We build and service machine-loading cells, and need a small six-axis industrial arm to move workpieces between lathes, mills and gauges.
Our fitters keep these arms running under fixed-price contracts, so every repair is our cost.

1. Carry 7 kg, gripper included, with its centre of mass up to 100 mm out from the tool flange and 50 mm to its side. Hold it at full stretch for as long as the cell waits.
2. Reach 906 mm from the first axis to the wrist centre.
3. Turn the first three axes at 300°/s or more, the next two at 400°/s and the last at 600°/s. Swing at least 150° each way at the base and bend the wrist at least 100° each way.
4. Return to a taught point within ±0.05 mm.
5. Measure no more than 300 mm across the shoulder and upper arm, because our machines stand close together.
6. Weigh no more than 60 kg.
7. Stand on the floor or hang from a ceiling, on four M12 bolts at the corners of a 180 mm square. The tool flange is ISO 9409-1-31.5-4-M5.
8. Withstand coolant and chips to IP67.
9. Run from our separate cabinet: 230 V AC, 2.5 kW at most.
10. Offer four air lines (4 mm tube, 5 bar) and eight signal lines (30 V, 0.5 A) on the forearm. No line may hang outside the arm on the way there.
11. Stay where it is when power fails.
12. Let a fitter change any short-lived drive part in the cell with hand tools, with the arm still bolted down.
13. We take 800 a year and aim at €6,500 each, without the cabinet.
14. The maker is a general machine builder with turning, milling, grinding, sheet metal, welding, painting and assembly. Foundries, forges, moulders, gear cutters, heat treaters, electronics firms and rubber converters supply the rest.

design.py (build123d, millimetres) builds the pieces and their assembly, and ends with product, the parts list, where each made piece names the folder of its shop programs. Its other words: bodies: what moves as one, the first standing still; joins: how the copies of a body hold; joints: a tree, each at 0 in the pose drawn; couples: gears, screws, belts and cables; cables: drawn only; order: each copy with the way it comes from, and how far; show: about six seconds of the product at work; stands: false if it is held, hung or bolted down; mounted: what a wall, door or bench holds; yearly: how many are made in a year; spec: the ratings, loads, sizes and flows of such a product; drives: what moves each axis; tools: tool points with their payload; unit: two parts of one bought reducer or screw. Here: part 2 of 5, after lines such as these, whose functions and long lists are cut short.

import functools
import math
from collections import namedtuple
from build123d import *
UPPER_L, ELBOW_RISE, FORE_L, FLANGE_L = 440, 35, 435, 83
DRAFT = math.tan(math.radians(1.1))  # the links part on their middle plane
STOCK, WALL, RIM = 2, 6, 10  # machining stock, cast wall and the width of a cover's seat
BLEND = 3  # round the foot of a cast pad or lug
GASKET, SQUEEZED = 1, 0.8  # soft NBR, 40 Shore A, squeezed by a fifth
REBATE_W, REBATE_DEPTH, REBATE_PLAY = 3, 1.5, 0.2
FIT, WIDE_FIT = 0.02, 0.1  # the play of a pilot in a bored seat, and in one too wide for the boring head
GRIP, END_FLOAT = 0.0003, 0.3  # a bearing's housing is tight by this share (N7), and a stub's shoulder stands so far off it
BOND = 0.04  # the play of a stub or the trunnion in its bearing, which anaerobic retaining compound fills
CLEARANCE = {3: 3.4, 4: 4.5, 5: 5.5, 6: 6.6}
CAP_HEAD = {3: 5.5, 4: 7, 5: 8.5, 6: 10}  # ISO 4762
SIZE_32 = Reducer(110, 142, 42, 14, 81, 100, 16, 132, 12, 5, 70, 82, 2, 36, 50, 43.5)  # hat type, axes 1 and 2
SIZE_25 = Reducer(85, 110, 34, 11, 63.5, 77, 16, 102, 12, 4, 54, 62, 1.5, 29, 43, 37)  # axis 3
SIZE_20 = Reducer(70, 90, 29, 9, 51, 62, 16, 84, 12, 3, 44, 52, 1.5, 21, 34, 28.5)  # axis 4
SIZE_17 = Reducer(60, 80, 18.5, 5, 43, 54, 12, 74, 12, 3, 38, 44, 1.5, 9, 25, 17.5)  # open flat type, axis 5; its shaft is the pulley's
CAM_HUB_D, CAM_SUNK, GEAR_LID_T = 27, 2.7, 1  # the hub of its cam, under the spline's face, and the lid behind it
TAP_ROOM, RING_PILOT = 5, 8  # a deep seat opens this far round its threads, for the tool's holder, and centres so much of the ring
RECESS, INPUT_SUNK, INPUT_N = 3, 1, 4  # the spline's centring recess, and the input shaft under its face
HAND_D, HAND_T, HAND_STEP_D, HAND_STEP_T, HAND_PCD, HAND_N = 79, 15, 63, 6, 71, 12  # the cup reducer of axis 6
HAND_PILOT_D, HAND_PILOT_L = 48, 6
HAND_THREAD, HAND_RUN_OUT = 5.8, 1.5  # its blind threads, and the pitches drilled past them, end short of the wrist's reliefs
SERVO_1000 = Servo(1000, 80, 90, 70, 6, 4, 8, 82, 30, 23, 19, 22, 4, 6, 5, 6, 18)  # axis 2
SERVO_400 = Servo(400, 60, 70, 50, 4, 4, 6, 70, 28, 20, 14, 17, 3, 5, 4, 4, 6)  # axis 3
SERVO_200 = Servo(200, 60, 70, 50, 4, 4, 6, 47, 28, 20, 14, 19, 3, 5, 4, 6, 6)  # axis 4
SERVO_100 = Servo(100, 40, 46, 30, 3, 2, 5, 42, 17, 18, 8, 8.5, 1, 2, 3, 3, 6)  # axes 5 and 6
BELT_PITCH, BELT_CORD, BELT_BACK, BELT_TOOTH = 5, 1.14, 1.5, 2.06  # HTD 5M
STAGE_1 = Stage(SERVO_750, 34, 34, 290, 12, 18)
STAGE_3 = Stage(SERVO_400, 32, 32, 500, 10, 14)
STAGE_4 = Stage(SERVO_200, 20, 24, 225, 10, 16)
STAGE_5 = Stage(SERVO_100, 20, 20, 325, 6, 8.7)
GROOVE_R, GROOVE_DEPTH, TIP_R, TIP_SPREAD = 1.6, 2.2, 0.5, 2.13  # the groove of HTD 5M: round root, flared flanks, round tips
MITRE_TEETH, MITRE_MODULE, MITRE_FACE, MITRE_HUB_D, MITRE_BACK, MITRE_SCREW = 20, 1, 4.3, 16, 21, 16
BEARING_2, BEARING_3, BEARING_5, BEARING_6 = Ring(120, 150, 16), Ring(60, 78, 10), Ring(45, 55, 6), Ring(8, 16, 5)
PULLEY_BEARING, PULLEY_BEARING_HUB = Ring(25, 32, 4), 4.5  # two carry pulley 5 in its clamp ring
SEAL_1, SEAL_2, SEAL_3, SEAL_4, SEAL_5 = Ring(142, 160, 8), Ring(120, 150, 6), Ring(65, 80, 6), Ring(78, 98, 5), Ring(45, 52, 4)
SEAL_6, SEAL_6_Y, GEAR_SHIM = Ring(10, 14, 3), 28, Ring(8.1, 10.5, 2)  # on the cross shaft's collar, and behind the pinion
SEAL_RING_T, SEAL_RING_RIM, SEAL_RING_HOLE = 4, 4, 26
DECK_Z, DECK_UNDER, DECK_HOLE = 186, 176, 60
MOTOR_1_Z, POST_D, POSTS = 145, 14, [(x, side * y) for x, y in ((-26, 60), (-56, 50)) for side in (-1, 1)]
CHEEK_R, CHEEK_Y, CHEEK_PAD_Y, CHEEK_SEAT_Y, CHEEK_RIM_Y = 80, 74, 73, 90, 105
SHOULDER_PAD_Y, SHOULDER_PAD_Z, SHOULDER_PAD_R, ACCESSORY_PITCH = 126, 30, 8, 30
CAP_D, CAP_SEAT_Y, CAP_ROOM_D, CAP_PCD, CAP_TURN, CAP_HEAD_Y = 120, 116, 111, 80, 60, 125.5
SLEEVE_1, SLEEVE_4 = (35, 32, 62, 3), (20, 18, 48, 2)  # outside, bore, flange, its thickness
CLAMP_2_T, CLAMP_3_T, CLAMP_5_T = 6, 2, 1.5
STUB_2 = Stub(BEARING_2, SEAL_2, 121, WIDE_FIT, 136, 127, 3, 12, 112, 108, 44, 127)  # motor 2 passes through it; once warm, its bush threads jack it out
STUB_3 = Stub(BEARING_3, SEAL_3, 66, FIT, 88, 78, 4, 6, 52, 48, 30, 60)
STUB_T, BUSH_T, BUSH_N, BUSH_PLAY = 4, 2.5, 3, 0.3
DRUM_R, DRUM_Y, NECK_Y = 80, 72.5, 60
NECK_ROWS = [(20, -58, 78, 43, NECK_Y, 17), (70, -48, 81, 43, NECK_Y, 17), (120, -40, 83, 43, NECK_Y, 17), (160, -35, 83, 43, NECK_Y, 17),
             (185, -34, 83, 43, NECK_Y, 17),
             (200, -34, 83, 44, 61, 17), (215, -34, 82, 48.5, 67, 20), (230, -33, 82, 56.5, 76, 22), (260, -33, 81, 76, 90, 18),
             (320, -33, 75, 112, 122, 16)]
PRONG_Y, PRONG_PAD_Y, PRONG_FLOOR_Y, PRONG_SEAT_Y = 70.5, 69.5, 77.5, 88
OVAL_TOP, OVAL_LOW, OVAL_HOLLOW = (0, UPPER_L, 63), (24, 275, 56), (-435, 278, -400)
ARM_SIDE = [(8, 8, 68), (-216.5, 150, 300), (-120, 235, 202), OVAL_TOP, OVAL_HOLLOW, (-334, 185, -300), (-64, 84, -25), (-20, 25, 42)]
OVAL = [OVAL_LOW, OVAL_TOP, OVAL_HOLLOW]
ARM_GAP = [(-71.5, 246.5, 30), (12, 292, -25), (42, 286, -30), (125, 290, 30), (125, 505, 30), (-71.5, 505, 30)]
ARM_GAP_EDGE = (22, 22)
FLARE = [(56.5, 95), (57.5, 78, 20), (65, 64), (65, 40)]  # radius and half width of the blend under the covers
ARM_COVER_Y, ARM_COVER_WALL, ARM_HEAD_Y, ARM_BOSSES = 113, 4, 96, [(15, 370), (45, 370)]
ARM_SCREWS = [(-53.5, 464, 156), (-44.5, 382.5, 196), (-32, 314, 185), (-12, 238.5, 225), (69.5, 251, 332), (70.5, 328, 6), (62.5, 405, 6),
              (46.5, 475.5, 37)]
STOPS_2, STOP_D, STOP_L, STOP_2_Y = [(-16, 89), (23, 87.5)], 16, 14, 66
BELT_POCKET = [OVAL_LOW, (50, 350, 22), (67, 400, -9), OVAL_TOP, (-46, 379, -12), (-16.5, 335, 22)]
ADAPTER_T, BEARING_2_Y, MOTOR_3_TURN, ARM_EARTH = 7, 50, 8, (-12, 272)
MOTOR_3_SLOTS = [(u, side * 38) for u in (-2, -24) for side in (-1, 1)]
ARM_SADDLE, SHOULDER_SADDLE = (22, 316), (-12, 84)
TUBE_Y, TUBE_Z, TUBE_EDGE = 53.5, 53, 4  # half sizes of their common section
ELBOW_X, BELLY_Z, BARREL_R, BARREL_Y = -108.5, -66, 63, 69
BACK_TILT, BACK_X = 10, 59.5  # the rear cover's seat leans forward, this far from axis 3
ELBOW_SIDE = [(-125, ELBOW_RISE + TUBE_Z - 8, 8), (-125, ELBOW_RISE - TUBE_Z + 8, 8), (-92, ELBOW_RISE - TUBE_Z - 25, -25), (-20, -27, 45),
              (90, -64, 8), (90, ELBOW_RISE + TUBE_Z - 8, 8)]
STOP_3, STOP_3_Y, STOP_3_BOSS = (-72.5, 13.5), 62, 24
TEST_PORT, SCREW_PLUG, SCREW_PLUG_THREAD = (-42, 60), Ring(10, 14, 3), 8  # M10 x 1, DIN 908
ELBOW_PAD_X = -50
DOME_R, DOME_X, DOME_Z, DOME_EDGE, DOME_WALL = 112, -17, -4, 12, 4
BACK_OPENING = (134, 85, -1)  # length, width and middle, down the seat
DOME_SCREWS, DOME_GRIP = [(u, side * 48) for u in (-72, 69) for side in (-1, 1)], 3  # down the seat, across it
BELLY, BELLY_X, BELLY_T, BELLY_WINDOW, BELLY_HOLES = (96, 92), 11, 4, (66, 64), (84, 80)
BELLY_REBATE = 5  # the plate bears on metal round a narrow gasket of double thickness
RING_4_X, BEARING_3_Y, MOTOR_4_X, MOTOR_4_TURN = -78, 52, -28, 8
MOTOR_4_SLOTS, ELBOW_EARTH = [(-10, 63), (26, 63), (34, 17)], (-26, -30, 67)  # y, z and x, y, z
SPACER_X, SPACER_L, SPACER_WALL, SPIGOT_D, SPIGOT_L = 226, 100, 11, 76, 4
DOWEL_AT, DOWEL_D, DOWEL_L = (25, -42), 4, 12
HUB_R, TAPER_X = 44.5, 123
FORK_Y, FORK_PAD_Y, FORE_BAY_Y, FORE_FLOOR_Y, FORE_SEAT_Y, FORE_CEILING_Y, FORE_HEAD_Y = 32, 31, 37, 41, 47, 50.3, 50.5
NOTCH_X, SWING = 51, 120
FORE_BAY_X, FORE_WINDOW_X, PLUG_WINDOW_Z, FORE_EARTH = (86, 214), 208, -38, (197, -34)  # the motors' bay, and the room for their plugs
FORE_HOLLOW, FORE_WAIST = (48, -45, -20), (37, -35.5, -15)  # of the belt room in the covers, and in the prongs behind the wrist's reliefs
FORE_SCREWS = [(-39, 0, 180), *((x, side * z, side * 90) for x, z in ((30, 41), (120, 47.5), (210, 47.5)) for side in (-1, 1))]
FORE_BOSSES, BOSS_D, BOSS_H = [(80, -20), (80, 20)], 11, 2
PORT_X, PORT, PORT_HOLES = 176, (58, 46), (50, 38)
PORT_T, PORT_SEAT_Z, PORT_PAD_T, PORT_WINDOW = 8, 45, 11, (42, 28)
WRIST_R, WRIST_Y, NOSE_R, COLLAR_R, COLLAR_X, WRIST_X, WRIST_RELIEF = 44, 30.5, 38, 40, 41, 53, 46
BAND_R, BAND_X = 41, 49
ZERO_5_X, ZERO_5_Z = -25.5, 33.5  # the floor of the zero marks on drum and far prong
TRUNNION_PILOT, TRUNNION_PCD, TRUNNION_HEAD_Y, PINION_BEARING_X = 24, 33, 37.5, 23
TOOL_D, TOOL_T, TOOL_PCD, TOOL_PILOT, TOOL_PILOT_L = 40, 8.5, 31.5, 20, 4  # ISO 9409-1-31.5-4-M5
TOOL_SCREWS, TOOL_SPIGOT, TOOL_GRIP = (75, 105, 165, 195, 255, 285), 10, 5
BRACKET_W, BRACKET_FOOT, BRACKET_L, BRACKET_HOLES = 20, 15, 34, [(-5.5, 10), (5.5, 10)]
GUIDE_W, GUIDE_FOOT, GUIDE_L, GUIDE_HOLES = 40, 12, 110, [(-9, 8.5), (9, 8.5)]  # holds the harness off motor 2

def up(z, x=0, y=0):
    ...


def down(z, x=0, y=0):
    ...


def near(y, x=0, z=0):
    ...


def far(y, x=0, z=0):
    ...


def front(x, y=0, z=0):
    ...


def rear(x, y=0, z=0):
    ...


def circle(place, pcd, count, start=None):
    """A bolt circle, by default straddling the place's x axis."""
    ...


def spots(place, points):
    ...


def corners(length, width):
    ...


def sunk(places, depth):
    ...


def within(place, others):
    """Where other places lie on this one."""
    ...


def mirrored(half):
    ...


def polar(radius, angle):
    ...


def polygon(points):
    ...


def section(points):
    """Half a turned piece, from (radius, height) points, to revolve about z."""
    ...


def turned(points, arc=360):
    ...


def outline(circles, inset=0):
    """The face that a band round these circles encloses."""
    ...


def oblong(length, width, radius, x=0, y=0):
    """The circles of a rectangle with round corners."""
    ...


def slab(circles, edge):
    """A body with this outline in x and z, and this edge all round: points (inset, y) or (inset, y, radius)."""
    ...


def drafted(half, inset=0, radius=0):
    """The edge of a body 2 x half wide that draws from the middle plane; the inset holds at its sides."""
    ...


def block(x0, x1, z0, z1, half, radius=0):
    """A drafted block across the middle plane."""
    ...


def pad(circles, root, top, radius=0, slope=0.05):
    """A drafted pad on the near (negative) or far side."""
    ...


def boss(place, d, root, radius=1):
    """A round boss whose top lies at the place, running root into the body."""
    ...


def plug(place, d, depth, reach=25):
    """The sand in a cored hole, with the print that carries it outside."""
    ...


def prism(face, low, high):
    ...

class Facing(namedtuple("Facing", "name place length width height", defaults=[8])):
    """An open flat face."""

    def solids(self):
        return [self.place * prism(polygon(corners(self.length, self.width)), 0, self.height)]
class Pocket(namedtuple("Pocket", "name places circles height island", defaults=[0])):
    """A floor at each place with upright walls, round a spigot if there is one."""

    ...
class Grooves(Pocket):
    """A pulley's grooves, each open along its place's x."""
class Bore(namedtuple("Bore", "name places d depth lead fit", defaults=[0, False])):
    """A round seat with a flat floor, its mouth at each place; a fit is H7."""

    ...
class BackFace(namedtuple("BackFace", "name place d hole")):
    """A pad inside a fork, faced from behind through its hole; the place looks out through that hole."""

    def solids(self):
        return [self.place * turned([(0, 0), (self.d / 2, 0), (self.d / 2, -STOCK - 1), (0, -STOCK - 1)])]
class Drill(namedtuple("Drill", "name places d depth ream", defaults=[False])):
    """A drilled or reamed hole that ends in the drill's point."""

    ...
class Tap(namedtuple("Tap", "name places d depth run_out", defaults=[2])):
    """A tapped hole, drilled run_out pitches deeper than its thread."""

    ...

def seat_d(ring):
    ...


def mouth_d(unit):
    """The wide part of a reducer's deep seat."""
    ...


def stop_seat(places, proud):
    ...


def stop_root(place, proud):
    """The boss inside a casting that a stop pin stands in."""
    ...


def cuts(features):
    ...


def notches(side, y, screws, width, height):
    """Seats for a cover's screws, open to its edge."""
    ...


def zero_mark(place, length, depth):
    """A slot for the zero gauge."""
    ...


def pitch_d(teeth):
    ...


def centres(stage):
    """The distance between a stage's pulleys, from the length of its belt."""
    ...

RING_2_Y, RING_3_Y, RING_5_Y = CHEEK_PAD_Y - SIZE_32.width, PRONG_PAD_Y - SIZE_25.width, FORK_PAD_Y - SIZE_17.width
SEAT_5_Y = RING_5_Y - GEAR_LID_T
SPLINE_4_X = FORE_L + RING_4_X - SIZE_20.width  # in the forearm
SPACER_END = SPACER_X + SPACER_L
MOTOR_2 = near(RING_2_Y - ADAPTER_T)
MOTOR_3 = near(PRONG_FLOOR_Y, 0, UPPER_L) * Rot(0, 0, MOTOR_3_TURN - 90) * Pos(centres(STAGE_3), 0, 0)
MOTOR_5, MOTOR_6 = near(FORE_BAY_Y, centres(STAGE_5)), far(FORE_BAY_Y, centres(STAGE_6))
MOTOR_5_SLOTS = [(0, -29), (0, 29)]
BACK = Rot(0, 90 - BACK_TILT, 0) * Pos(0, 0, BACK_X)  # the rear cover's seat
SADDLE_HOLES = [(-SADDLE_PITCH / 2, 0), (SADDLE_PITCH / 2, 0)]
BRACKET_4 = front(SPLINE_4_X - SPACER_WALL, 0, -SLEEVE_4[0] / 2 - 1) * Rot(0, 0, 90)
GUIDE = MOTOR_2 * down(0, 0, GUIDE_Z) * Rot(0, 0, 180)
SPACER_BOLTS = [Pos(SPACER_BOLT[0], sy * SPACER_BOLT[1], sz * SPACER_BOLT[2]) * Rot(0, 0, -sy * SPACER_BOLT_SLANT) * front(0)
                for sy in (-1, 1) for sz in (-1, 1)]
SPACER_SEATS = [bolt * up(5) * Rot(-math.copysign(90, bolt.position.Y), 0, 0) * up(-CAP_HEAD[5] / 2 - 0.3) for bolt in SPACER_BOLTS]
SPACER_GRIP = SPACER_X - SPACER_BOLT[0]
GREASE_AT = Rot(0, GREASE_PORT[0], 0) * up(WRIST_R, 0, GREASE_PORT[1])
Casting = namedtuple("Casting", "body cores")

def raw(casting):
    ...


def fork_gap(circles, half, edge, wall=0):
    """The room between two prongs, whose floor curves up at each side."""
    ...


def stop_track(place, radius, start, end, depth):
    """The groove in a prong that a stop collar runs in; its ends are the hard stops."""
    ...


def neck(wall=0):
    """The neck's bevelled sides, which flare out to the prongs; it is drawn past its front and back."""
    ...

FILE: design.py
@functools.cache
def upper_arm_casting():
    seat, end, axis = PRONG_SEAT_Y + STOCK, DRUM_Y + STOCK, near(0, *OVAL_LOW[:2])
    flare = axis * turned([(0, FLARE[0][1]), *FLARE, *((r, -y, *c) for r, y, *c in FLARE[::-1]), (0, -FLARE[0][1])])
    head = Pos(OVAL_LOW[0], 0, 0) * prism(polygon(corners(220, 2 * seat + 4)), NECK_ROWS[-1][0] - 15, UPPER_L + 100)
    stop_pad = [(STOPS_2[0][0], 72, 11), (STOPS_2[1][0], 70, 11), (*STOPS_2[1], 11), (2, 32, 70), (*STOPS_2[0], 11)]
    with BuildPart() as body:
        add(neck().fuse(flare, head) & slab(ARM_SIDE, drafted(seat)))
        add(pad(stop_pad, 10 - NECK_Y, -STOP_2_Y - 1.5, 1.5, 0.1))
        fillet(body.edges(Select.NEW), BLEND - 1)
        add(near(0) * turned([(0, -end), (DRUM_R, -end), (DRUM_R + end * DRAFT, 0), (DRUM_R, end), (0, end)]))
        add([slab(pocket, [(RIM + 4, s * (PRONG_FLOOR_Y + STOCK)), (RIM + 1.5, s * (PRONG_FLOOR_Y + STOCK), 2), (RIM + 1, s * (seat + 1))])
             for pocket, s in ((BELT_POCKET, -1), (OVAL, 1))], mode=Mode.SUBTRACT)
    angle = math.degrees(math.atan2(STOP_3[1], STOP_3[0]))
    track = stop_track(near(PRONG_Y, 0, UPPER_L), math.hypot(*STOP_3), angle - 195, angle + 65, STOP_3_Y + STOP_L + 2 - PRONG_Y)
    spline_pad = boss(far(STOCK - PRONG_PAD_Y, 0, UPPER_L), SIZE_25.spline_d + 2, STOCK + 3, 0)
    gap = fork_gap(ARM_GAP, PRONG_Y, ARM_GAP_EDGE).fuse(track).cut(spline_pad).fuse(
        plug(near(PRONG_FLOOR_Y, 0, UPPER_L), SIZE_25.recess_d - 2 * STOCK, 15), plug(far(PRONG_FLOOR_Y, 0, UPPER_L), STUB_3.pilot - 2 * STOCK, 15))
    bore, ledge, housing = SIZE_32.ring_d / 2 - STOCK, RING_2_Y - ADAPTER_T, BEARING_2.outside / 2 - STOCK
    mouth, step = mouth_d(SIZE_32) / 2 - STOCK, RING_2_Y + RING_PILOT + STOCK
    drum = near(0) * turned([(0, -end - 25), (housing - 1.5, -end - 25), (housing, -end), (housing, -BEARING_2_Y - STOCK),
                             (housing - 4, -BEARING_2_Y - STOCK), (housing - 4, WALL - BEARING_2_Y), (DRUM_R - WALL, WALL + 4 - BEARING_2_Y, 4),
                             (DRUM_R - WALL, ledge - 19, 4), (bore - 9, ledge - 16, 2), (bore - 9, ledge + STOCK), (bore, ledge + STOCK),
                             (bore, step), (mouth, step), (mouth, end), (mouth - 1.5, end + 25), (0, end + 25)])
    room = (neck(WALL) & slab(ARM_SIDE, drafted(PRONG_FLOOR_Y - WALL, WALL))).cut(
        fork_gap(ARM_GAP, PRONG_Y, ARM_GAP_EDGE, WALL - 1), near(0) * prism(Face(Wire.make_circle(DRUM_R)), ledge - 17, 90),
        far(0) * prism(Face(Wire.make_circle(DRUM_R)), BEARING_2_Y - WALL - 2, 90),
        near(0) * prism(Face(Wire.make_circle(DRUM_R - 10)), -90, 90), *(stop_root(place, STOP_L) for place in spots(near(STOP_2_Y), STOPS_2)))
    motor_window = MOTOR_3 * near(0).inverse() * slab(oblong(SERVO_400.frame + 6, SERVO_400.frame + 4, 8), [(0, 25), (0, 0), (1.5, -30)])
    cable_window = slab(oblong(50, 68, 20, OVAL_LOW[0] + 2, OVAL_LOW[1] - 6),
                        [(0, NECK_Y - 10), (0, PRONG_FLOOR_Y), (1.5, PRONG_FLOOR_Y + 30)])
    return Casting(body.part, [gap, room.fuse(drum, motor_window, cable_window)])


def upper_arm_features():
    ledge, floor = near(RING_2_Y - ADAPTER_T), PRONG_FLOOR_Y
    work = []
    for side, flip, pocket in ((near, 1, BELT_POCKET), (far, -1, OVAL)):
        work += [
            Facing("cover seat", side(PRONG_SEAT_Y, 9, 360), 160, 300, 6),
            Pocket("belt and cable pocket", [side(floor)], facing_side([(x, z, r - RIM) for x, z, r in pocket], flip), PRONG_SEAT_Y - floor),
            Facing("drum end", side(DRUM_Y), 2 * DRUM_R + 4, 2 * DRUM_R + 4, 4),
            Tap("cover threads", [side(PRONG_SEAT_Y, x, z) for x, z, _ in ARM_SCREWS], 4, 12)]
    return [
        *work,
        Bore("mouth of the reducer seat", [near(DRUM_Y)], mouth_d(SIZE_32), DRUM_Y - RING_2_Y - RING_PILOT, 0.5),
        Bore("reducer seat", [near(RING_2_Y + RING_PILOT)], SIZE_32.ring_d + WIDE_FIT, RING_PILOT + ADAPTER_T, 1, True),
        Tap("reducer threads", circle(ledge, SIZE_32.ring_pcd, SIZE_32.ring_n), 5, 12),
        Bore("clamp ring pilot", [near(floor, 0, UPPER_L)], SIZE_25.recess_d, floor - PRONG_PAD_Y + STOCK + 1, 0.5, True),
        BackFace("reducer pad", near(PRONG_PAD_Y, 0, UPPER_L), SIZE_25.spline_d + 4, SIZE_25.recess_d),
        Drill("reducer bolt holes", circle(near(floor, 0, UPPER_L), SIZE_25.spline_pcd, SIZE_25.spline_n), CLEARANCE[4], floor - PRONG_PAD_Y + 1),
        Tap("motor plate threads", spots(MOTOR_3, MOTOR_3_SLOTS), 4, 8),
        Bore("stop seats", spots(near(STOP_2_Y + 3), STOPS_2), STOP_D + 1, 3),
        stop_seat(spots(near(STOP_2_Y), STOPS_2), STOP_L),
        zero_mark(near(PRONG_SEAT_Y - 6, 0, UPPER_L + OVAL_TOP[2] + 1), 3, 6),
        zero_mark(near(DRUM_Y - 3, -DRUM_R - 1) * Rot(0, 0, 90), 4, 3),
        Bore("bearing and seal seat", [far(DRUM_Y)], seat_d(BEARING_2), DRUM_Y - BEARING_2_Y, 0.5, True),
        Bore("stub seat", [far(floor, 0, UPPER_L)], STUB_3.pilot, floor - PRONG_Y + 1, 0.5, True),
        Tap("stub threads", circle(far(floor, 0, UPPER_L), STUB_3.pcd, STUB_3.screws), STUB_3.screw, 8.5),
        Tap("saddle threads", spots(far(floor, *ARM_SADDLE), SADDLE_HOLES), 3, 7.5),
        Tap("earth thread", [far(floor, *ARM_EARTH)], 5, 8.5)]


def facing_side(circles, flip):
    """An outline in x and z as a near (1) or far (-1) place sees it."""
    return [(x, flip * z, r) for x, z, r in circles][::flip]


def make_upper_arm():
    casting, tools = raw(upper_arm_casting()), cuts(upper_arm_features())
    with BuildPart() as arm:
        add(casting)
        add(tools, mode=Mode.SUBTRACT)
    return arm.part


@functools.cache
def arm_cover_casting(side):
    s, rim, top = (-1 if side is near else 1), PRONG_SEAT_Y + SQUEEZED - STOCK, ARM_COVER_Y
    with BuildPart() as body:
        add(slab(OVAL, [(0, s * rim), (0.4, s * (top - 12), 5), (14, s * top, 10), (22, s * top)]))
        add([boss(side(top + BOSS_H, x, z), BOSS_D, BOSS_H + 1) for x, z in ARM_BOSSES])
        fillet(body.edges(Select.NEW), BOSS_H / 2)
    room = slab(OVAL, [(RIM + 2.5, s * (rim - 1)), (RIM + 3.2, s * (top - 9), 3), (17.5, s * (top - ARM_COVER_WALL), 6),
                       (22, s * (top - ARM_COVER_WALL))])
    return Casting(body.part, [room.cut(*(boss(side(top - 7, x, z) * Rot(180, 0, 0), BOSS_D, 4) for x, z in ARM_BOSSES))])


def arm_cover_features(side):
    return [
        Facing("rim", side(PRONG_SEAT_Y + SQUEEZED, 9, 360) * Rot(180, 0, 0), 160, 300, 6),
        notches(side, ARM_HEAD_Y, ARM_SCREWS, 8.5, ARM_COVER_Y - ARM_HEAD_Y),
        Drill("screw holes", [side(ARM_HEAD_Y, x, z) for x, z, _ in ARM_SCREWS], CLEARANCE[4], ARM_HEAD_Y - PRONG_SEAT_Y),
        Tap("accessory threads", [side(ARM_COVER_Y + BOSS_H, x, z) for x, z in ARM_BOSSES], 4, 5)]


def make_belt_cover():
    casting, tools = raw(arm_cover_casting(near)), cuts(arm_cover_features(near))
    with BuildPart() as cover:
        add(casting)
        add(tools, mode=Mode.SUBTRACT)
    return cover.part


def make_cable_cover():
    handed = make_belt_cover()
    with BuildPart() as cover:
        add(handed.mirror(Plane.XZ))
    return cover.part


# ================================================================ Elbow
def tube_edge(wall=0):
    return drafted(TUBE_Y - wall, TUBE_Y * DRAFT + wall, TUBE_EDGE)

def back_x(z, beyond=0):
    """Where the rear cover's seat lies at a height."""
    tilt = math.radians(BACK_TILT)
    return (BACK_X + beyond) / math.cos(tilt) - z * math.tan(tilt)


@functools.cache
def elbow_casting():
    top, end, axis = ELBOW_RISE + TUBE_Z, BARREL_Y + STOCK, front(0, 0, ELBOW_RISE)
    blank = [(ELBOW_X, BELLY_Z, STOCK), (back_x(BELLY_Z), BELLY_Z, STOCK), (back_x(top + 10), top + 10, STOCK), (ELBOW_X, top + 10, STOCK)]
    with BuildPart() as body:
        add(slab(ELBOW_SIDE, tube_edge()) & slab(blank, drafted(TUBE_Y + 1)))
        add(pad([(*STOP_3, STOP_3_BOSS / 2), (-45, 8, 18)], 2 - TUBE_Y, -STOP_3_Y - 1.5, 1.5, 0.1))
        fillet(body.edges(Select.NEW), BLEND)
        add(near(0) * turned([(0, -end), (BARREL_R, -end), (BARREL_R + end * DRAFT, 0), (BARREL_R, end), (0, end)]))
        add(pad([(-6, BARREL_R - 4, 2), (6, BARREL_R - 4, 2), (3.5, BARREL_R + 5, 2), (-3.5, BARREL_R + 5, 2)], 2 - TUBE_Y, 2 - BARREL_Y))
        add(block(ELBOW_PAD_X - 7, ELBOW_PAD_X + 7, top - 5, top + 2 + STOCK, ACCESSORY_PITCH / 2 + 7, 2))
    wall_x, plate = RING_4_X + 10, MOTOR_4_X - SERVO_200.plate
    inner = [(wall_x + 8, top - 8 - WALL, 8), (wall_x + 8, -10, 8), (-22, -21, 36), (back_x(-49, -20), -49, 8), (back_x(74, -20), top - 8 - WALL, 8)]
    bore, ledge = SIZE_25.ring_d / 2 - STOCK, RING_3_Y - 9
    housing = BEARING_3.outside / 2 - STOCK
    room = slab(inner, drafted(TUBE_Y - WALL, 1, 4)).fuse(BACK * Rot(0, -90, 0) * block(-30, 40, -BACK_OPENING[2] - BACK_OPENING[0] / 2,
        BACK_OPENING[0] / 2 - BACK_OPENING[2], BACK_OPENING[1] / 2, 8),
        block(BELLY_X - BELLY_WINDOW[0] / 2, BELLY_X + BELLY_WINDOW[0] / 2, BELLY_Z - 30, -45, BELLY_WINDOW[1] / 2, 6))
    bulkhead = rear(0) * prism(polygon([(-95, -60), (-58, -60), (-58, 26, 6), (-9, 26, 6), (-9, 60), (-95, 60)]), plate - 8, plate - 1)
    bulkhead = bulkhead.fuse(*(boss(rear(plate + STOCK, y, z), 9, 5, 0) for y, z in MOTOR_4_SLOTS),
                             boss(rear(*ELBOW_EARTH) * up(STOCK), 13, 12, 0), boss(far(12 - TUBE_Y, *TEST_PORT), 20, 8, 2))
    ring_seat = near(0) * turned([(0, ledge), (BACK_X - 0.5, ledge, 2), (BACK_X - 0.5, TUBE_Y), (0, TUBE_Y)])
    barrel = near(0) * turned([(0, -end - 25), (housing - 1.5, -end - 25), (housing, -end), (housing, -BEARING_3_Y - STOCK),
                               (housing - 3, -BEARING_3_Y - STOCK), (housing - 3, 0), (bore - 8, 10), (bore - 8, RING_3_Y + STOCK),
                               (bore, RING_3_Y + STOCK), (bore, end), (bore - 1.5, end + 25), (0, end + 25)])
    nose, mouth, step = SIZE_20.ring_d / 2 - STOCK, mouth_d(SIZE_20) / 2 - STOCK, RING_PILOT + STOCK - RING_4_X
    snout = axis * turned([(0, -wall_x - 6), (nose - 13, -wall_x - 6), (nose - 13, STOCK - RING_4_X), (nose, STOCK - RING_4_X), (nose, step),
                           (mouth, step), (mouth, -ELBOW_X), (mouth - 1.5, 30 - ELBOW_X), (0, 45 - ELBOW_X)])
    return Casting(body.part, [room.cut(bulkhead, ring_seat, stop_root(near(STOP_3_Y, *STOP_3), STOP_L)).fuse(barrel, snout)])


def belly_rebate():
    return oblong(*(size + 2 * BELLY_REBATE for size in BELLY_WINDOW), 6 + BELLY_REBATE)


def elbow_features():
    nose, belly, top = front(ELBOW_X, 0, ELBOW_RISE), down(BELLY_Z, BELLY_X), up(ELBOW_RISE + TUBE_Z + 2, ELBOW_PAD_X)
    plate, port = MOTOR_4_X - SERVO_200.plate, near(TUBE_Y, *TEST_PORT)
    return [
        Facing("near barrel end", near(BARREL_Y), 2 * BARREL_R + 4, 2 * BARREL_R + 4, 4),
        Bore("reducer 3 seat", [near(BARREL_Y)], SIZE_25.ring_d, BARREL_Y - RING_3_Y, 1, True),
        Tap("reducer 3 threads", circle(near(RING_3_Y), SIZE_25.ring_pcd, SIZE_25.ring_n), 4, 10.5),
        Bore("stop seat", [near(STOP_3_Y + 3, *STOP_3)], STOP_D + 1, 3),
        stop_seat([near(STOP_3_Y, *STOP_3)], STOP_L),
        Bore("test port seat", [port], SCREW_PLUG.outside + 1, SCREW_PLUG.width),
        Tap("test port", sunk([port], SCREW_PLUG.width), SCREW_PLUG.bore, SCREW_PLUG_THREAD + 3),
        zero_mark(near(BARREL_Y - 3, 0, BARREL_R + 6), 8, 2),
        Facing("far barrel end", far(BARREL_Y), 2 * BARREL_R + 4, 2 * BARREL_R + 4, 4),
        Bore("seal 3 seat", [far(BARREL_Y)], SEAL_3.outside, SEAL_3.width, 0.5, True),
        Bore("bearing seat", [far(BARREL_Y - SEAL_3.width)], seat_d(BEARING_3), BARREL_Y - SEAL_3.width - BEARING_3_Y, 0.5, True),
        Facing("nose", nose, 2 * TUBE_Z + 10, 2 * TUBE_Y + 10),
        Bore("seal 4 seat", [nose], SEAL_4.outside, SEAL_4.width, 0.5, True),
        Bore("mouth of the reducer 4 seat", sunk([nose], SEAL_4.width), mouth_d(SIZE_20), RING_4_X - RING_PILOT - ELBOW_X - SEAL_4.width),
        Bore("reducer 4 seat", [front(RING_4_X - RING_PILOT, 0, ELBOW_RISE)], SIZE_20.ring_d, RING_PILOT, 1, True),
        Tap("reducer 4 threads", circle(front(RING_4_X, 0, ELBOW_RISE), SIZE_20.ring_pcd, SIZE_20.ring_n), 3, 6.5),
        zero_mark(front(ELBOW_X + 4, 0, ELBOW_RISE + TUBE_Z + 1) * Rot(0, 0, 90), 3, 4),
        Facing("belly", belly, 140, 2 * TUBE_Y + 10),
        Pocket("belly gasket rebate", sunk([belly], 2 * SQUEEZED), belly_rebate(), 2 * SQUEEZED),
        Tap("belly plate threads", spots(belly, corners(*BELLY_HOLES)), 3, 7),
        Facing("accessory pad", top, 20, ACCESSORY_PITCH + 20, 4),
        Tap("accessory threads", spots(top, [(0, s * ACCESSORY_PITCH / 2) for s in (-1, 1)]), 4, 4),
        Bore("motor plate pads", [rear(plate + STOCK + 1, y, z) for y, z in MOTOR_4_SLOTS], 12, STOCK + 1),
        Tap("motor plate threads", [rear(plate, y, z) for y, z in MOTOR_4_SLOTS], 4, 9.5),
        Bore("earth pad", [rear(*ELBOW_EARTH) * up(STOCK + 1)], 15, STOCK + 1),
        Tap("earth thread", [rear(*ELBOW_EARTH)], 5, 11),
        Facing("rear cover seat", BACK, 180, 2 * BARREL_Y + 10),
        Tap("rear cover threads", spots(BACK, DOME_SCREWS), 4, 8)]


def make_elbow():
    casting, tools = raw(elbow_casting()), cuts(elbow_features())
    with BuildPart() as elbow:
        add(casting)
        add(tools, mode=Mode.SUBTRACT)
    return elbow.part


@functools.cache
def rear_cover_casting():
    """Built on its seat: z points out of the elbow, x runs down the seat."""
    centre = (BACK.inverse() * Pos(DOME_X, 0, DOME_Z)).position
    top, low = ((BACK.inverse() * Pos(back_x(z), 0, z)).position.X for z in (ELBOW_RISE + TUBE_Z - 1, BELLY_Z))
    shapes, flange = [], prism(polygon(corners(2 * DOME_R, 2 * DOME_R)), -STOCK, SQUEEZED + DOME_GRIP + 1.5)
    for wall, rim, edge in ((0, 0, DOME_EDGE), (DOME_WALL, RIM - 0.5, DOME_EDGE - DOME_WALL)):
        r, half, root = DOME_R - wall, TUBE_Y - wall, SQUEEZED - STOCK - bool(wall)
        crown = near(0, centre.X, centre.Z) * turned([(0, -half - 5), (r - 50, -half - 2), (r, 1 - half, edge), (r, half - 1, edge),
                                                      (r - 50, half + 2), (0, half + 5)])
        plan = near(0).inverse() * slab(oblong(low - top - 2 * rim, 2 * (TUBE_Y - rim), TUBE_EDGE + wall, (top + low) / 2), [(0, -root), (1, -45)])
        shapes.append((crown if wall else crown.fuse(flange)) & plan)
    return Casting(shapes[0], shapes[1:])


def rear_cover_features():
    seats = [up(SQUEEZED + DOME_GRIP, u, v) * Rot(0, 0, math.degrees(math.atan2(v / abs(v), u / abs(u)))) for u, v in DOME_SCREWS]
    return [
        Facing("rim", down(SQUEEZED), 170, 2 * TUBE_Y + 10, 6),
        Pocket("screw notches", seats, [(0, 0, 4.25), (9, 0, 4.25)], 20),
        Drill("screw holes", [down(SQUEEZED, u, v) for u, v in DOME_SCREWS], CLEARANCE[4], DOME_GRIP + 1)]


def make_rear_cover():
    casting, tools = raw(rear_cover_casting()), cuts(rear_cover_features())
    with BuildPart() as cover:
        add(casting)
        add(tools, mode=Mode.SUBTRACT)
    return cover.part


# ================================================================ Spacer and forearm
@functools.cache
def spacer_casting():
    with BuildPart() as body:
        add(slab(oblong(SPACER_L + 40, 2 * TUBE_Z, 8, SPACER_X + SPACER_L / 2), tube_edge()) & block(SPACER_X - STOCK, SPACER_END + STOCK, -70, 70,
            TUBE_Y + 1))
    wall = SPLINE_4_X - SPACER_WALL - STOCK
    room = slab(oblong(wall - SPACER_X - 13, 2 * TUBE_Z, 14, (wall + SPACER_X + 13) / 2), drafted(TUBE_Y - WALL + 1, WALL, 4))
    room = room.fuse(plug(front(SPACER_X), SPIGOT_D - 2 * STOCK, wall - SPACER_X), plug(rear(SPACER_END + STOCK), SEAL_RING_HOLE, 30))
    return Casting(body.part, [room])


def spacer_features():
    face, seat, wall = front(SPACER_X), SPLINE_4_X - SEAL_RING_T, SPLINE_4_X - SPACER_WALL
    return [
        Facing("front face", face, 2 * TUBE_Z + 10, 2 * TUBE_Y + 10),
        Bore("forearm pilot", [face], SPIGOT_D, 21, 0.5, True),
        Bore("bolt seat", [front(wall - WALL - 4)], SPIGOT_D - 4, WALL + 4),
        Tap("forearm threads", sunk(SPACER_BOLTS, SPACER_GRIP - 1), 5, 12),
        Drill("dowel hole", [front(SPACER_X, *DOWEL_AT)], DOWEL_D, DOWEL_L / 2, True),
        Facing("rear face", rear(SPACER_END), 2 * TUBE_Z + 10, 2 * TUBE_Y + 10),
        Bore("seal ring seat", [rear(SPACER_END)], SEAL_4.bore, SPACER_END - seat, 0.3, True),
        Drill("reducer bolt holes", circle(rear(seat), SIZE_20.spline_pcd, SIZE_20.spline_n), CLEARANCE[3], seat - wall + 1),
        Tap("bracket threads", [p * down(wall - seat) for p in spots(BRACKET_4, BRACKET_HOLES)], 3, seat - wall + 2),
        zero_mark(rear(SPACER_END - 4, 0, TUBE_Z + 1) * Rot(0, 0, 90), 3, 4)]


def make_spacer():
    casting, tools = raw(spacer_casting()), cuts(spacer_features())
    with BuildPart() as spacer:
        add(casting)
        add(tools, mode=Mode.SUBTRACT)
    return spacer.part


def fore_side(end, corner):
    """The forearm's outline: a round hub, a taper and a straight to its end."""
    half = [(TAPER_X, 100 - TUBE_Z, 100), (end - corner, corner - TUBE_Z, corner)]
    return [(0, 0, HUB_R), *mirrored(half)]


def fore_pocket(hollow=None):
    """The motors' bay in each side of the forearm, or with a hollow the whole belt pocket."""
    half = [(FORE_BAY_X[0] + 6, -29.5, 10), (TAPER_X, -32, 10), (FORE_BAY_X[1] - 10, -32, 10)]
    return [(0, 0, HUB_R - RIM - 1), *mirrored([hollow, *half])] if hollow else mirrored(half)


def fore_rebate():
    """Round a cover's belt room; at the rear it is twice as wide, to pass the seats of the spacer's bolts."""
    return [(x + REBATE_W * (x > TAPER_X), z, r + REBATE_W) for x, z, r in fore_pocket(FORE_HOLLOW)]


@functools.cache
def forearm_casting():
    seat, spigot = FORE_SEAT_Y + STOCK, SPACER_X + SPIGOT_L
    with BuildPart() as body:
        add(slab(fore_side(SPACER_X + 20, 8), drafted(seat, seat * DRAFT)) & block(-70, SPACER_X + STOCK, -70, 70, seat + 1))
        add(rear(0) * prism(Face(Wire.make_circle(SPIGOT_D / 2 + STOCK)), SPACER_X, spigot + 10) & block(0, spigot + STOCK, -70, 70, seat))
        add([slab(fore_pocket(FORE_WAIST), [(0.5, s * FORE_FLOOR_Y), (0, s * (seat + 1))]) for s in (-1, 1)], mode=Mode.SUBTRACT)
    slope = math.tan(math.radians(180 - SWING))
    wedge = [(NOTCH_X + 10, 0, -10), *mirrored([(NOTCH_X + 65 / slope - 12, 65, 10), (-70, 65, 10)])]
    reliefs = [Rot(0, s * a - 90, 0) * turned([(0, 34), (FORK_Y - 3, 34), (radius, COLLAR_X - 2), (radius, 72), (0, 90)])
               for a, radius in ((SWING, BAND_R + 1.5), (SWING - 16, BAND_R + 1)) for s in (-1, 1)]
    spline_pad = boss(far(STOCK - FORK_PAD_Y), SIZE_17.spline_d + 2, STOCK + 3, 0)
    gap = slab(wedge, drafted(FORK_Y)).fuse(*reliefs).cut(spline_pad).fuse(plug(near(FORE_FLOOR_Y), SIZE_17.recess_d - 2 * STOCK, 16),
        plug(far(FORE_FLOOR_Y), SEAL_5.outside - 2 * STOCK, 16))
    half = [(NOTCH_X + 38 / slope + 17, -37, 8), (TAPER_X, WALL + 9 - TUBE_Z, 8), (FORE_BAY_X[1] - 6, WALL + 9 - TUBE_Z, 8)]
    inner = [(NOTCH_X + 18, 0, 8), *mirrored(half)]
    port = up(0, PORT_X)
    port_pad = (port * prism(outline(oblong(PORT[0] + 2 * WALL, 2 * TUBE_Y, 6)), PORT_SEAT_Z - PORT_PAD_T, TUBE_Z)).cut(
        port * prism(outline(oblong(*(size - 2 * STOCK for size in PORT_WINDOW), 4)), 0, PORT_SEAT_Z + STOCK))
    start, half = centres(STAGE_5) - SERVO_100.frame / 2 - 4, SERVO_100.frame / 2 + 2.5
    print_end = (1.5, seat + 20)
    windows = slab(oblong(FORE_WINDOW_X - start, 2 * half, 5, (start + FORE_WINDOW_X) / 2),
                   [(1.5, -seat - 20), (0, -FORE_BAY_Y), (0, FORE_BAY_Y), print_end])
    plug_window = slab(oblong(30, 30, 5, centres(STAGE_5), PLUG_WINDOW_Z + 15), [(0, FORK_Y - WALL), (0, FORE_BAY_Y), print_end])
    room = slab(inner, drafted(FORK_Y - 1, 0, 3)).cut(port_pad).fuse(windows, plug_window, plug(rear(spigot), SPIGOT_D - 18, 25))
    return Casting(body.part, [gap, room])


def forearm_features():
    face, port = rear(SPACER_X), up(PORT_SEAT_Z, PORT_X)
    work = []
    for side, motor in ((near, MOTOR_5), (far, MOTOR_6)):
        work += [
            Facing("cover seat", side(FORE_SEAT_Y, 93), 290, 2 * TUBE_Z + 10, 6),
            Pocket("motor bay", [side(FORE_BAY_Y)], fore_pocket(), FORE_SEAT_Y - FORE_BAY_Y),
            Tap("cover threads", [side(FORE_SEAT_Y, x, z) for x, z, _ in FORE_SCREWS], 3, 9),
            Tap("motor plate threads", spots(motor, MOTOR_5_SLOTS), 4, 7.5)]
    return [
        *work,
        Bore("clamp ring seat", [near(FORE_FLOOR_Y + 1)], SIZE_17.spline_d + 4, FORE_FLOOR_Y + 1 - FORE_BAY_Y),
        Bore("clamp ring pilot", [near(FORE_BAY_Y)], SIZE_17.recess_d, FORE_BAY_Y - FORK_PAD_Y + STOCK + 1, 0.5, True),
        BackFace("reducer pad", near(FORK_PAD_Y), SIZE_17.spline_d + 4, SIZE_17.recess_d),
        Drill("reducer bolt holes", circle(near(FORE_BAY_Y), SIZE_17.spline_pcd, SIZE_17.spline_n), CLEARANCE[3], FORE_BAY_Y - FORK_PAD_Y + 1),
        Bore("bearing seat", [far(FORE_FLOOR_Y + 1)], seat_d(BEARING_5), BEARING_5.width, 1.5, True),
        Bore("seal seat", [far(FORK_Y + SEAL_5.width)], SEAL_5.outside, SEAL_5.width + 1, 0.3, True),
        Facing("spigot end", rear(SPACER_X + SPIGOT_L), SPIGOT_D + 10, SPIGOT_D + 10),
        Pocket("rear face and spigot", [face], oblong(2 * TUBE_Z + 30, 2 * TUBE_Y + 30, 15), SPIGOT_L, SPIGOT_D - FIT),
        Pocket("spacer bolt seats", SPACER_SEATS, oblong(16, 10, 3.1), 12),
        Drill("spacer bolt holes", SPACER_BOLTS, CLEARANCE[5], SPACER_GRIP + 1),
        Drill("dowel hole", [rear(SPACER_X, *DOWEL_AT)], DOWEL_D, DOWEL_L / 2 + 0.3, True),
        Pocket("port plate seat", [port], oblong(PORT[0] + 1, PORT[1] + 1, 4.5), TUBE_Z + 1 - PORT_SEAT_Z),
        Pocket("port window", sunk([port], PORT_PAD_T + 1), oblong(*PORT_WINDOW, 4.5), PORT_PAD_T + 1),
        Tap("port plate threads", spots(port, corners(*PORT_HOLES)), 3, 8.5),
        Tap("earth thread", [far(FORE_BAY_Y, *FORE_EARTH)], 5, 8.5),
        zero_mark(up(ZERO_5_Z, ZERO_5_X, FORK_Y), 6, 4)]


def make_forearm():
    casting, tools = raw(forearm_casting()), cuts(forearm_features())
    with BuildPart() as forearm:
        add(casting)
        add(tools, mode=Mode.SUBTRACT)
    return forearm.part


@functools.cache
def forearm_cover_casting():
    rim, inset = FORE_SEAT_Y - STOCK, FORE_SEAT_Y * DRAFT
    with BuildPart() as body:
        add(slab(fore_side(SPACER_X + 0.5, 5.5), [(inset, -rim), (inset + 0.2, -TUBE_Y, 3.5), (5, -TUBE_Y)]))
        add([boss(near(TUBE_Y + BOSS_H, x, z), BOSS_D, BOSS_H + 1) for x, z in FORE_BOSSES])
        fillet(body.edges(Select.NEW), BOSS_H / 2)
    return Casting(body.part, [])


def forearm_cover_features():
    return [
        Facing("rim", far(-FORE_SEAT_Y, 91), 285, 2 * TUBE_Z + 10, 6),
        Pocket("belt room", [far(-FORE_CEILING_Y)], facing_side(fore_pocket(FORE_HOLLOW), -1), FORE_CEILING_Y - FORE_SEAT_Y),
        Pocket("gasket rebate", [far(-FORE_SEAT_Y - REBATE_DEPTH)], facing_side(fore_rebate(), -1), REBATE_DEPTH),
        notches(near, FORE_HEAD_Y, FORE_SCREWS, 7.5, TUBE_Y - FORE_HEAD_Y + 1),
        Drill("screw holes", [near(FORE_HEAD_Y, x, z) for x, z, _ in FORE_SCREWS], CLEARANCE[3], FORE_HEAD_Y - FORE_SEAT_Y),
        Tap("accessory threads", spots(near(TUBE_Y + BOSS_H), FORE_BOSSES), 4, 7)]


def make_forearm_cover():
    casting, tools = raw(forearm_cover_casting()), cuts(forearm_cover_features())
    with BuildPart() as cover:
        add(casting)
        add(tools, mode=Mode.SUBTRACT)
    return cover.part


# ================================================================ Wrist
@functools.cache
def wrist_casting():
    end = WRIST_Y + STOCK
    nose = front(0) * turned([(0, 5), (end - 4, 5), (NOSE_R, 20), (NOSE_R, COLLAR_X - 1), (COLLAR_R, COLLAR_X), (COLLAR_R, BAND_X - 0.5),
                              (BAND_R, BAND_X), (BAND_R, WRIST_X + 10), (0, WRIST_X + 10)])
    with BuildPart() as body:
        add(nose & block(-WRIST_X - STOCK, 10, -60, 60, BAND_R + 1))
        add([side(0) * turned([(0, end), (WRIST_RELIEF - 1.5, end), (WRIST_RELIEF - 1, 50), (0, 50)]) for side in (near, far)], mode=Mode.SUBTRACT)
        add(near(0) * turned([(0, -end), (WRIST_R - 0.5, -end), (WRIST_R - 0.5 + end * DRAFT, 0), (WRIST_R - 0.5, end), (0, end)]))
    bore, room_r, hole = SIZE_17.ring_d / 2 - STOCK, SIZE_17.ring_pcd / 2 - 4, TRUNNION_PILOT / 2 - STOCK
    room = near(0) * turned([(0, -end - 15), (hole - 1, -end - 15), (hole, -end), (hole, WALL - WRIST_Y), (room_r, WALL - WRIST_Y, 3),
                             (room_r, SEAT_5_Y + STOCK), (bore, SEAT_5_Y + STOCK), (bore, end), (bore - 1.5, end + 25), (0, end + 25)])
    pinion_boss = front(0) * prism(Face(Wire.make_circle(SEAT_5_Y + 1.5)), MITRE_BACK, WRIST_R)
    return Casting(body.part, [room.cut(pinion_boss)])


def wrist_features():
    face, pilot = front(-WRIST_X), WRIST_X - HAND_PILOT_L - 0.5
    return [
        *(Bore("side and prong relief", [side(COLLAR_R + 1)], 2 * WRIST_RELIEF, COLLAR_R + 1 - WRIST_Y) for side in (near, far)),
        Bore("reducer 5 seat", [near(WRIST_Y)], SIZE_17.ring_d, WRIST_Y - SEAT_5_Y, 0.5, True),
        Tap("reducer 5 threads", circle(near(SEAT_5_Y), SIZE_17.ring_pcd, SIZE_17.ring_n), 3, 7),
        Bore("trunnion pilot", [far(WRIST_Y)], TRUNNION_PILOT, WALL + 1, 0.5, True),
        Tap("trunnion threads", circle(far(WRIST_Y), TRUNNION_PCD, 4), 3, WALL + 1),
        Facing("nose", face, 2 * COLLAR_R + 10, 2 * COLLAR_R + 10),
        Bore("reducer 6 pilot", [face], HAND_PILOT_D, WRIST_X - pilot, 0.5, True),
        Bore("bearing seat", [front(-pilot)], seat_d(BEARING_6), pilot - PINION_BEARING_X, 0.5, True),
        Bore("shaft hole", [front(-PINION_BEARING_X)], BEARING_6.outside - 3, PINION_BEARING_X - MITRE_BACK + 1),
        Tap("reducer 6 threads", circle(face, HAND_PCD, HAND_N), 3, HAND_THREAD, HAND_RUN_OUT),
        Tap("grease port", [GREASE_AT * up(1)], 5, 14),
        zero_mark(far(WRIST_Y - 3, ZERO_5_X, ZERO_5_Z + 2.5), 3, 3),
        zero_mark(face * up(-3, 0, BAND_R + 1), 3, 3)]


def make_wrist_housing():
    casting, tools = raw(wrist_casting()), cuts(wrist_features())
    with BuildPart() as wrist:
        add(casting)
        add(tools, mode=Mode.SUBTRACT)
    return wrist.part


# ================================================================ Turned pieces: a profile of (radius, height) points, then holes
def clamp_ring_profile(unit, wall, thickness, bore):
    """Centres a reducer in the prong that it was slid past, and spreads the load of its bolts."""
    flange, pilot, end = (unit.spline_pcd + CAP_HEAD[unit.screw] + 1.5) / 2, (unit.recess_d - FIT) / 2, 0.5 - wall - RECESS
    return [(bore / 2, thickness), (flange - 0.3, thickness), (flange, thickness - 0.3), (flange, 0), (pilot, 0), (pilot, end + 0.5),
            (pilot - 0.5, end), (bore / 2, end)]


def bearing_ring_profile():
    """Clamp ring 5, with a hub and a seat at each end for the bearings of its pulley."""
    _, *outside, (_, end) = clamp_ring_profile(SIZE_17, FORE_BAY_Y - FORK_PAD_Y, CLAMP_5_T, 0)
    seat, hub, top, width = seat_d(PULLEY_BEARING) / 2, SIZE_17.recess_d / 2, PULLEY_BEARING_HUB, PULLEY_BEARING.width
    return [(seat - 1, top - width), (seat, top - width), (seat, top - 0.3), (seat + 0.3, top), (hub, top), (hub, CLAMP_5_T), *outside,
            (seat + 0.3, end), (seat, end + 0.3), (seat, end + width), (seat - 1, end + width)]


def clamp_ring_holes(unit, thickness):
    return [Drill("bolt holes", circle(up(thickness), unit.spline_pcd, unit.spline_n), CLEARANCE[unit.screw], thickness + 1)]


def stub_rounds(stub):
    """The radii of its bearing seat, seal land and pilot. No anvil reaches the inner ring, so the stub slides into it by hand."""
    seat = (stub.bearing.bore - BOND) / 2
    return seat, stub.seal.bore / 2 if stub.seal.bore > stub.bearing.bore else seat, (stub.pilot - stub.play) / 2


def stub_profile(stub, wall, reach):
    """Bolted to a far prong from outside; reach: from its flange to the far side of the bearing."""
    (seat, land, pilot), bore, shoulder = stub_rounds(stub), stub.bore / 2, stub.bearing.width + END_FLOAT - reach
    step = [(land, shoulder + 1), (land - 0.6, shoulder), (seat, shoulder)] if land > seat else []
    return [(bore, STUB_T - 0.5), (bore + 0.5, STUB_T), (stub.flange / 2 - 0.3, STUB_T), (stub.flange / 2, STUB_T - 0.3), (stub.flange / 2, 0),
            (pilot, 0), (pilot, 1 - wall), (land, -wall), *step, (seat, 1 - reach), (seat - 0.5, -reach), (bore + 1, -reach), (bore, 1 - reach)]


def stub_holes(stub):
    return [Drill("bolt holes", circle(up(STUB_T), stub.pcd, stub.screws), CLEARANCE[stub.screw], STUB_T + 1),
            Tap("bush threads", circle(up(STUB_T), stub.bush_pcd, BUSH_N), 3, 5.5)]


def bush(stub):
    """Lines a stub, so that the harness rubs on acetal."""
    head = CAP_HEAD[stub.screw] / 2 + 0.6
    reliefs = Pocket("room for the stub's screws", circle(up(-0.5), stub.pcd, stub.screws), [(0, 0, head), (9, 0, head)], BUSH_T + 0.5)
    return Turning(sleeve_profile((stub.bore - BUSH_PLAY, stub.bush_bore, stub.bush_pcd + 7, BUSH_T), stub.bush_l),
                   [Drill("screw holes", circle(up(BUSH_T), stub.bush_pcd, BUSH_N), CLEARANCE[3], BUSH_T + 1), *[reliefs] * (stub.bush_pcd == stub.pcd)])


def seal_ring_profile():
    """A cup between reducer 4 and the spacer: it centres the one on the other, holds the sleeve and is the seal's hard land."""
    land, pilot, hole, (_, _, flange, t) = (SEAL_4.bore - FIT) / 2, SIZE_20.spline_d / 2, SEAL_RING_HOLE / 2, SLEEVE_4
    return [(hole, -SEAL_RING_T), (land - 0.3, -SEAL_RING_T), (land, 0.3 - SEAL_RING_T), (land, SEAL_RING_RIM - 1), (land - 0.6, SEAL_RING_RIM),
            (pilot + 0.5, SEAL_RING_RIM), (pilot, SEAL_RING_RIM - 0.5), (pilot, 0),
            (flange / 2, 0), (flange / 2, -t), (hole, -t)]


def sleeve_profile(sleeve, length):
    outside, bore, flange, t = sleeve
    rim = (flange - WIDE_FIT) / 2
    return [(bore / 2, t - 1.5), (bore / 2 + 1.5, t), (rim - 0.3, t), (rim, t - 0.3), (rim, 0), (outside / 2, 0), (outside / 2, 0.3 - length),
            (outside / 2 - 0.3, -length), (bore / 2 + 0.4, -length), (bore / 2, 0.4 - length)]


def pulley_profile(unit, stage, hub):
    """The blank of a reducer's pulley, on the end of the input shaft; hub: from there to the middle of the belt.
    On the open reducer it is solid, and is the input shaft itself."""
    rim, neck_r, spigot, bore = (pitch_d(stage.teeth) - BELT_CORD) / 2, unit.shaft_d / 2, (unit.hollow + 2 - FIT) / 2, unit.hollow / 2
    low, high = pulley_rim(stage, hub)
    neck = [(neck_r, low), (neck_r, 0)]
    if unit is SIZE_17:
        journal, shoulder = neck_r - FIT / 2, FORE_BAY_Y + PULLEY_BEARING_HUB - FORK_PAD_Y + CAM_SUNK
        bore, neck = 0, [(neck_r + 0.6, low), (neck_r + 0.6, shoulder), (journal, shoulder), (journal, 0.4), (journal - 0.4, 0)]
    return [(bore, high), (rim - 0.3, high), (rim, high - 0.3), (rim, low), *neck, (spigot, 0), (spigot, -1.2), (spigot - 0.3, -1.5), (bore, -1.5)]


def pulley_rim(stage, hub):
    return hub - stage.width * 7 / 12, hub + stage.width * 7 / 12

def pulley_features(unit, stage, hub, grip):
    low, top = pulley_rim(stage, hub)
    places = circle(up(top), unit.input_pcd, INPUT_N)
    return [grooves(stage.teeth, low - 0.1, top), Drill("bolt holes", places, CLEARANCE[3], top + 0.5),
            *([Bore("bolt seats", places, 6, top - grip)] if top > grip + 0.5 else [])]


def grooves(teeth, low, high):
    rim = (pitch_d(teeth) - BELT_CORD) / 2
    root = rim - GROOVE_DEPTH + GROOVE_R
    tip = math.sqrt((rim - TIP_R) ** 2 - TIP_SPREAD**2) - root
    side = [(tip, -TIP_SPREAD, -TIP_R), (GROOVE_DEPTH, -TIP_SPREAD - TIP_R, GROOVE_R)]
    return Grooves("grooves", circle(up(low), 2 * root, teeth), [(0, 0, GROOVE_R), *mirrored(side)], high - low)


HUB_1 = DECK_Z + INPUT_SUNK - MOTOR_1_Z - STAGE_1.rise
HUB_3 = PRONG_FLOOR_Y + STAGE_3.rise - PRONG_PAD_Y + INPUT_SUNK
HUB_4 = MOTOR_4_X - STAGE_4.rise - RING_4_X + INPUT_SUNK
HUB_5 = FORE_BAY_Y + STAGE_5.rise - FORK_PAD_Y + CAM_SUNK
PULLEYS = {1: (SIZE_32, STAGE_1, HUB_1), 3: (SIZE_25, STAGE_3, HUB_3), 4: (SIZE_20, STAGE_4, HUB_4), 5: (SIZE_17, STAGE_5, HUB_5)}
PULLEY_GRIP = {axis: 17.5 if axis == 5 else pulley_rim(stage, hub)[1] for axis, (_, stage, hub) in PULLEYS.items()}
TRUNNION_TOP, TRUNNION_END, OUTER_BEARING = FORE_FLOOR_Y - WRIST_Y, MITRE_BACK - WRIST_Y, FORE_BAY_Y + SERVO_100.shoulder - BEARING_6.width - WRIST_Y
TRUNNION_R, ADAPTER_R, CROSS_R = (BEARING_5.bore - BOND) / 2, SIZE_32.ring_d / 2 - 0.2, (BEARING_6.bore - FIT) / 2
SHAFT_END, SHAFT_COLLAR = 7 - FORE_BAY_Y, (MITRE_BACK + BEARING_6.width - FORE_BAY_Y, SERVO_100.shoulder - BEARING_6.width)  # along the cross shaft
SEAL_6_SEAT, KEY_AT = SEAL_6_Y - WRIST_Y, rear(SERVO_100.shaft_d / 2 - 1.2)
KEYSEATS = [up(z) * KEY_AT for z in (4.5, MITRE_SCREW - FORE_BAY_Y)]  # for the pulley and the mitre wheel
KEYSEAT = [(-2, 0, SERVO_100.key / 2), (2, 0, SERVO_100.key / 2)]

Turning = namedtuple("Turning", "profile features", defaults=[()])
TURNED = {
    "clamp ring 2": Turning(clamp_ring_profile(SIZE_32, CHEEK_SEAT_Y - CHEEK_PAD_Y, CLAMP_2_T, 62),
                            [*clamp_ring_holes(SIZE_32, CLAMP_2_T),
                             Tap("cover threads", circle(up(CLAMP_2_T), CAP_PCD, 4, CAP_TURN), 4, CLAMP_2_T + 1.5)]),
    "clamp ring 3": Turning(clamp_ring_profile(SIZE_25, PRONG_FLOOR_Y - PRONG_PAD_Y, CLAMP_3_T, SIZE_25.shaft_d + 5),
                            clamp_ring_holes(SIZE_25, CLAMP_3_T)),
    "clamp ring 5": Turning(bearing_ring_profile(), clamp_ring_holes(SIZE_17, CLAMP_5_T)),
    "stub 2": Turning(stub_profile(STUB_2, CHEEK_SEAT_Y - CHEEK_Y, CHEEK_SEAT_Y - BEARING_2_Y), stub_holes(STUB_2)),
    "stub 3": Turning(stub_profile(STUB_3, PRONG_FLOOR_Y - PRONG_Y, PRONG_FLOOR_Y - BEARING_3_Y), stub_holes(STUB_3)),
    "sleeve 1": Turning(sleeve_profile(SLEEVE_1, DECK_Z + SIZE_32.width - MOTOR_1_Z - 1)),
    "sleeve 4": Turning(sleeve_profile(SLEEVE_4, MOTOR_4_X - RING_4_X + SIZE_20.width)),
    "cable bush 2": bush(STUB_2),
    "cable bush 3": bush(STUB_3),
    "seal ring": Turning(seal_ring_profile(),
                         [Drill("bolt holes", circle(down(-SEAL_RING_T), SIZE_20.spline_pcd, SIZE_20.spline_n), CLEARANCE[3], SEAL_RING_T + 1)]),
    "motor adapter": Turning(
        [(SERVO_1000.pilot / 2, ADAPTER_T - 0.5), (SERVO_1000.pilot / 2 + 0.5, ADAPTER_T), (ADAPTER_R - 0.5, ADAPTER_T), (ADAPTER_R, ADAPTER_T - 0.5),
         (ADAPTER_R, 0.8), (ADAPTER_R - 0.8, 0), (SERVO_1000.pilot / 2 + 0.5, 0), (SERVO_1000.pilot / 2, 0.5)],
        [Drill("reducer bolt holes", circle(up(ADAPTER_T), SIZE_32.ring_pcd, SIZE_32.ring_n), CLEARANCE[5], ADAPTER_T + 1),
         Tap("motor threads", circle(up(ADAPTER_T), SERVO_1000.pcd, 4), 6, ADAPTER_T + 2),
         Tap("cable guide threads", spots(up(ADAPTER_T), within(MOTOR_2, spots(GUIDE, GUIDE_HOLES))), 3, ADAPTER_T + 1.5)]),
    "trunnion": Turning(
        [(6.5, SEAL_6_SEAT), (SEAL_6.outside / 2, SEAL_6_SEAT), (SEAL_6.outside / 2, OUTER_BEARING - 0.3), (SEAL_6.outside / 2 + 0.2, OUTER_BEARING),
         (seat_d(BEARING_6) / 2, OUTER_BEARING), (seat_d(BEARING_6) / 2, TRUNNION_TOP - 0.5),
         (BEARING_6.outside / 2 + 0.5, TRUNNION_TOP), (TRUNNION_R - 0.3, TRUNNION_TOP), (TRUNNION_R, TRUNNION_TOP - 0.3),
         (TRUNNION_R, 1), (TRUNNION_R - 0.5, 0), ((TRUNNION_PILOT - FIT) / 2, 0), ((TRUNNION_PILOT - FIT) / 2, TRUNNION_END + 0.5),
         ((TRUNNION_PILOT - FIT) / 2 - 0.5, TRUNNION_END),
         (BEARING_6.outside / 2 + 0.3, TRUNNION_END), (seat_d(BEARING_6) / 2, TRUNNION_END + 0.3),
         (seat_d(BEARING_6) / 2, TRUNNION_END + BEARING_6.width), (6.5, TRUNNION_END + BEARING_6.width)],
        [Drill("bolt holes", circle(up(TRUNNION_TOP), TRUNNION_PCD, 4), CLEARANCE[3], TRUNNION_TOP + 1),
         Bore("bolt seats", circle(up(TRUNNION_TOP), TRUNNION_PCD, 4), 6, FORE_FLOOR_Y - TRUNNION_HEAD_Y)]),
    "cross shaft": Turning(
        [(0, SERVO_100.shaft_l), (CROSS_R - 0.3, SERVO_100.shaft_l), (CROSS_R, SERVO_100.shaft_l - 0.3), (CROSS_R, SHAFT_COLLAR[1]),
         (SEAL_6.bore / 2, SHAFT_COLLAR[1]), (SEAL_6.bore / 2, SHAFT_COLLAR[0] + 0.8), (SEAL_6.bore / 2 - 0.3, SHAFT_COLLAR[0]),
         (CROSS_R, SHAFT_COLLAR[0]), (CROSS_R, SHAFT_END + 0.5), (CROSS_R - 0.5, SHAFT_END), (0, SHAFT_END)],
        [Tap("end thread", [up(SERVO_100.shaft_l)], 3, 7.5), Pocket("keyseats", KEYSEATS, KEYSEAT, 2)]),
    "tool flange": Turning(
        [(0, TOOL_T - TOOL_PILOT_L), (TOOL_PILOT / 2, TOOL_T - TOOL_PILOT_L), (TOOL_PILOT / 2, TOOL_T - 0.5), (TOOL_PILOT / 2 + 0.5, TOOL_T),
         (TOOL_D / 2 - 0.3, TOOL_T), (TOOL_D / 2, TOOL_T - 0.3), (TOOL_D / 2, 0),
         ((TOOL_SPIGOT - FIT) / 2, 0), ((TOOL_SPIGOT - FIT) / 2, -2.5), ((TOOL_SPIGOT - FIT) / 2 - 0.5, -3), (0, -3)],
        [Tap("tool threads", circle(up(TOOL_T), TOOL_PCD, 4), 5, TOOL_T + 2),
         Drill("tool dowel hole", circle(up(TOOL_T), TOOL_PCD, 1, 0), 5, TOOL_T + 2, True),
         Drill("bolt holes", [up(TOOL_T) * Pos(polar(TOOL_PCD / 2, a)) for a in TOOL_SCREWS], CLEARANCE[3], TOOL_T + 1),
         Bore("bolt seats", [up(TOOL_T) * Pos(polar(TOOL_PCD / 2, a)) for a in TOOL_SCREWS], 6, TOOL_T - TOOL_GRIP),
         zero_mark(up(TOOL_T - 2, 0, TOOL_D / 2 + 1.5), 3, 2)]),
    **{f"pulley {axis}": Turning(pulley_profile(*sizes), pulley_features(*sizes, PULLEY_GRIP[axis])) for axis, sizes in PULLEYS.items()},
}


def turning(name):
    profile, tools = section(TURNED[name].profile), cuts(TURNED[name].features)
    with BuildPart() as piece:
        revolve(profile, Axis.Z)
        if tools:
            add(tools, mode=Mode.SUBTRACT)
    return piece.part


def make_clamp_ring_2():
    return turning("clamp ring 2")


def make_clamp_ring_3():
    return turning("clamp ring 3")


def make_clamp_ring_5():
    return turning("clamp ring 5")


def make_stub_2():
    return turning("stub 2")
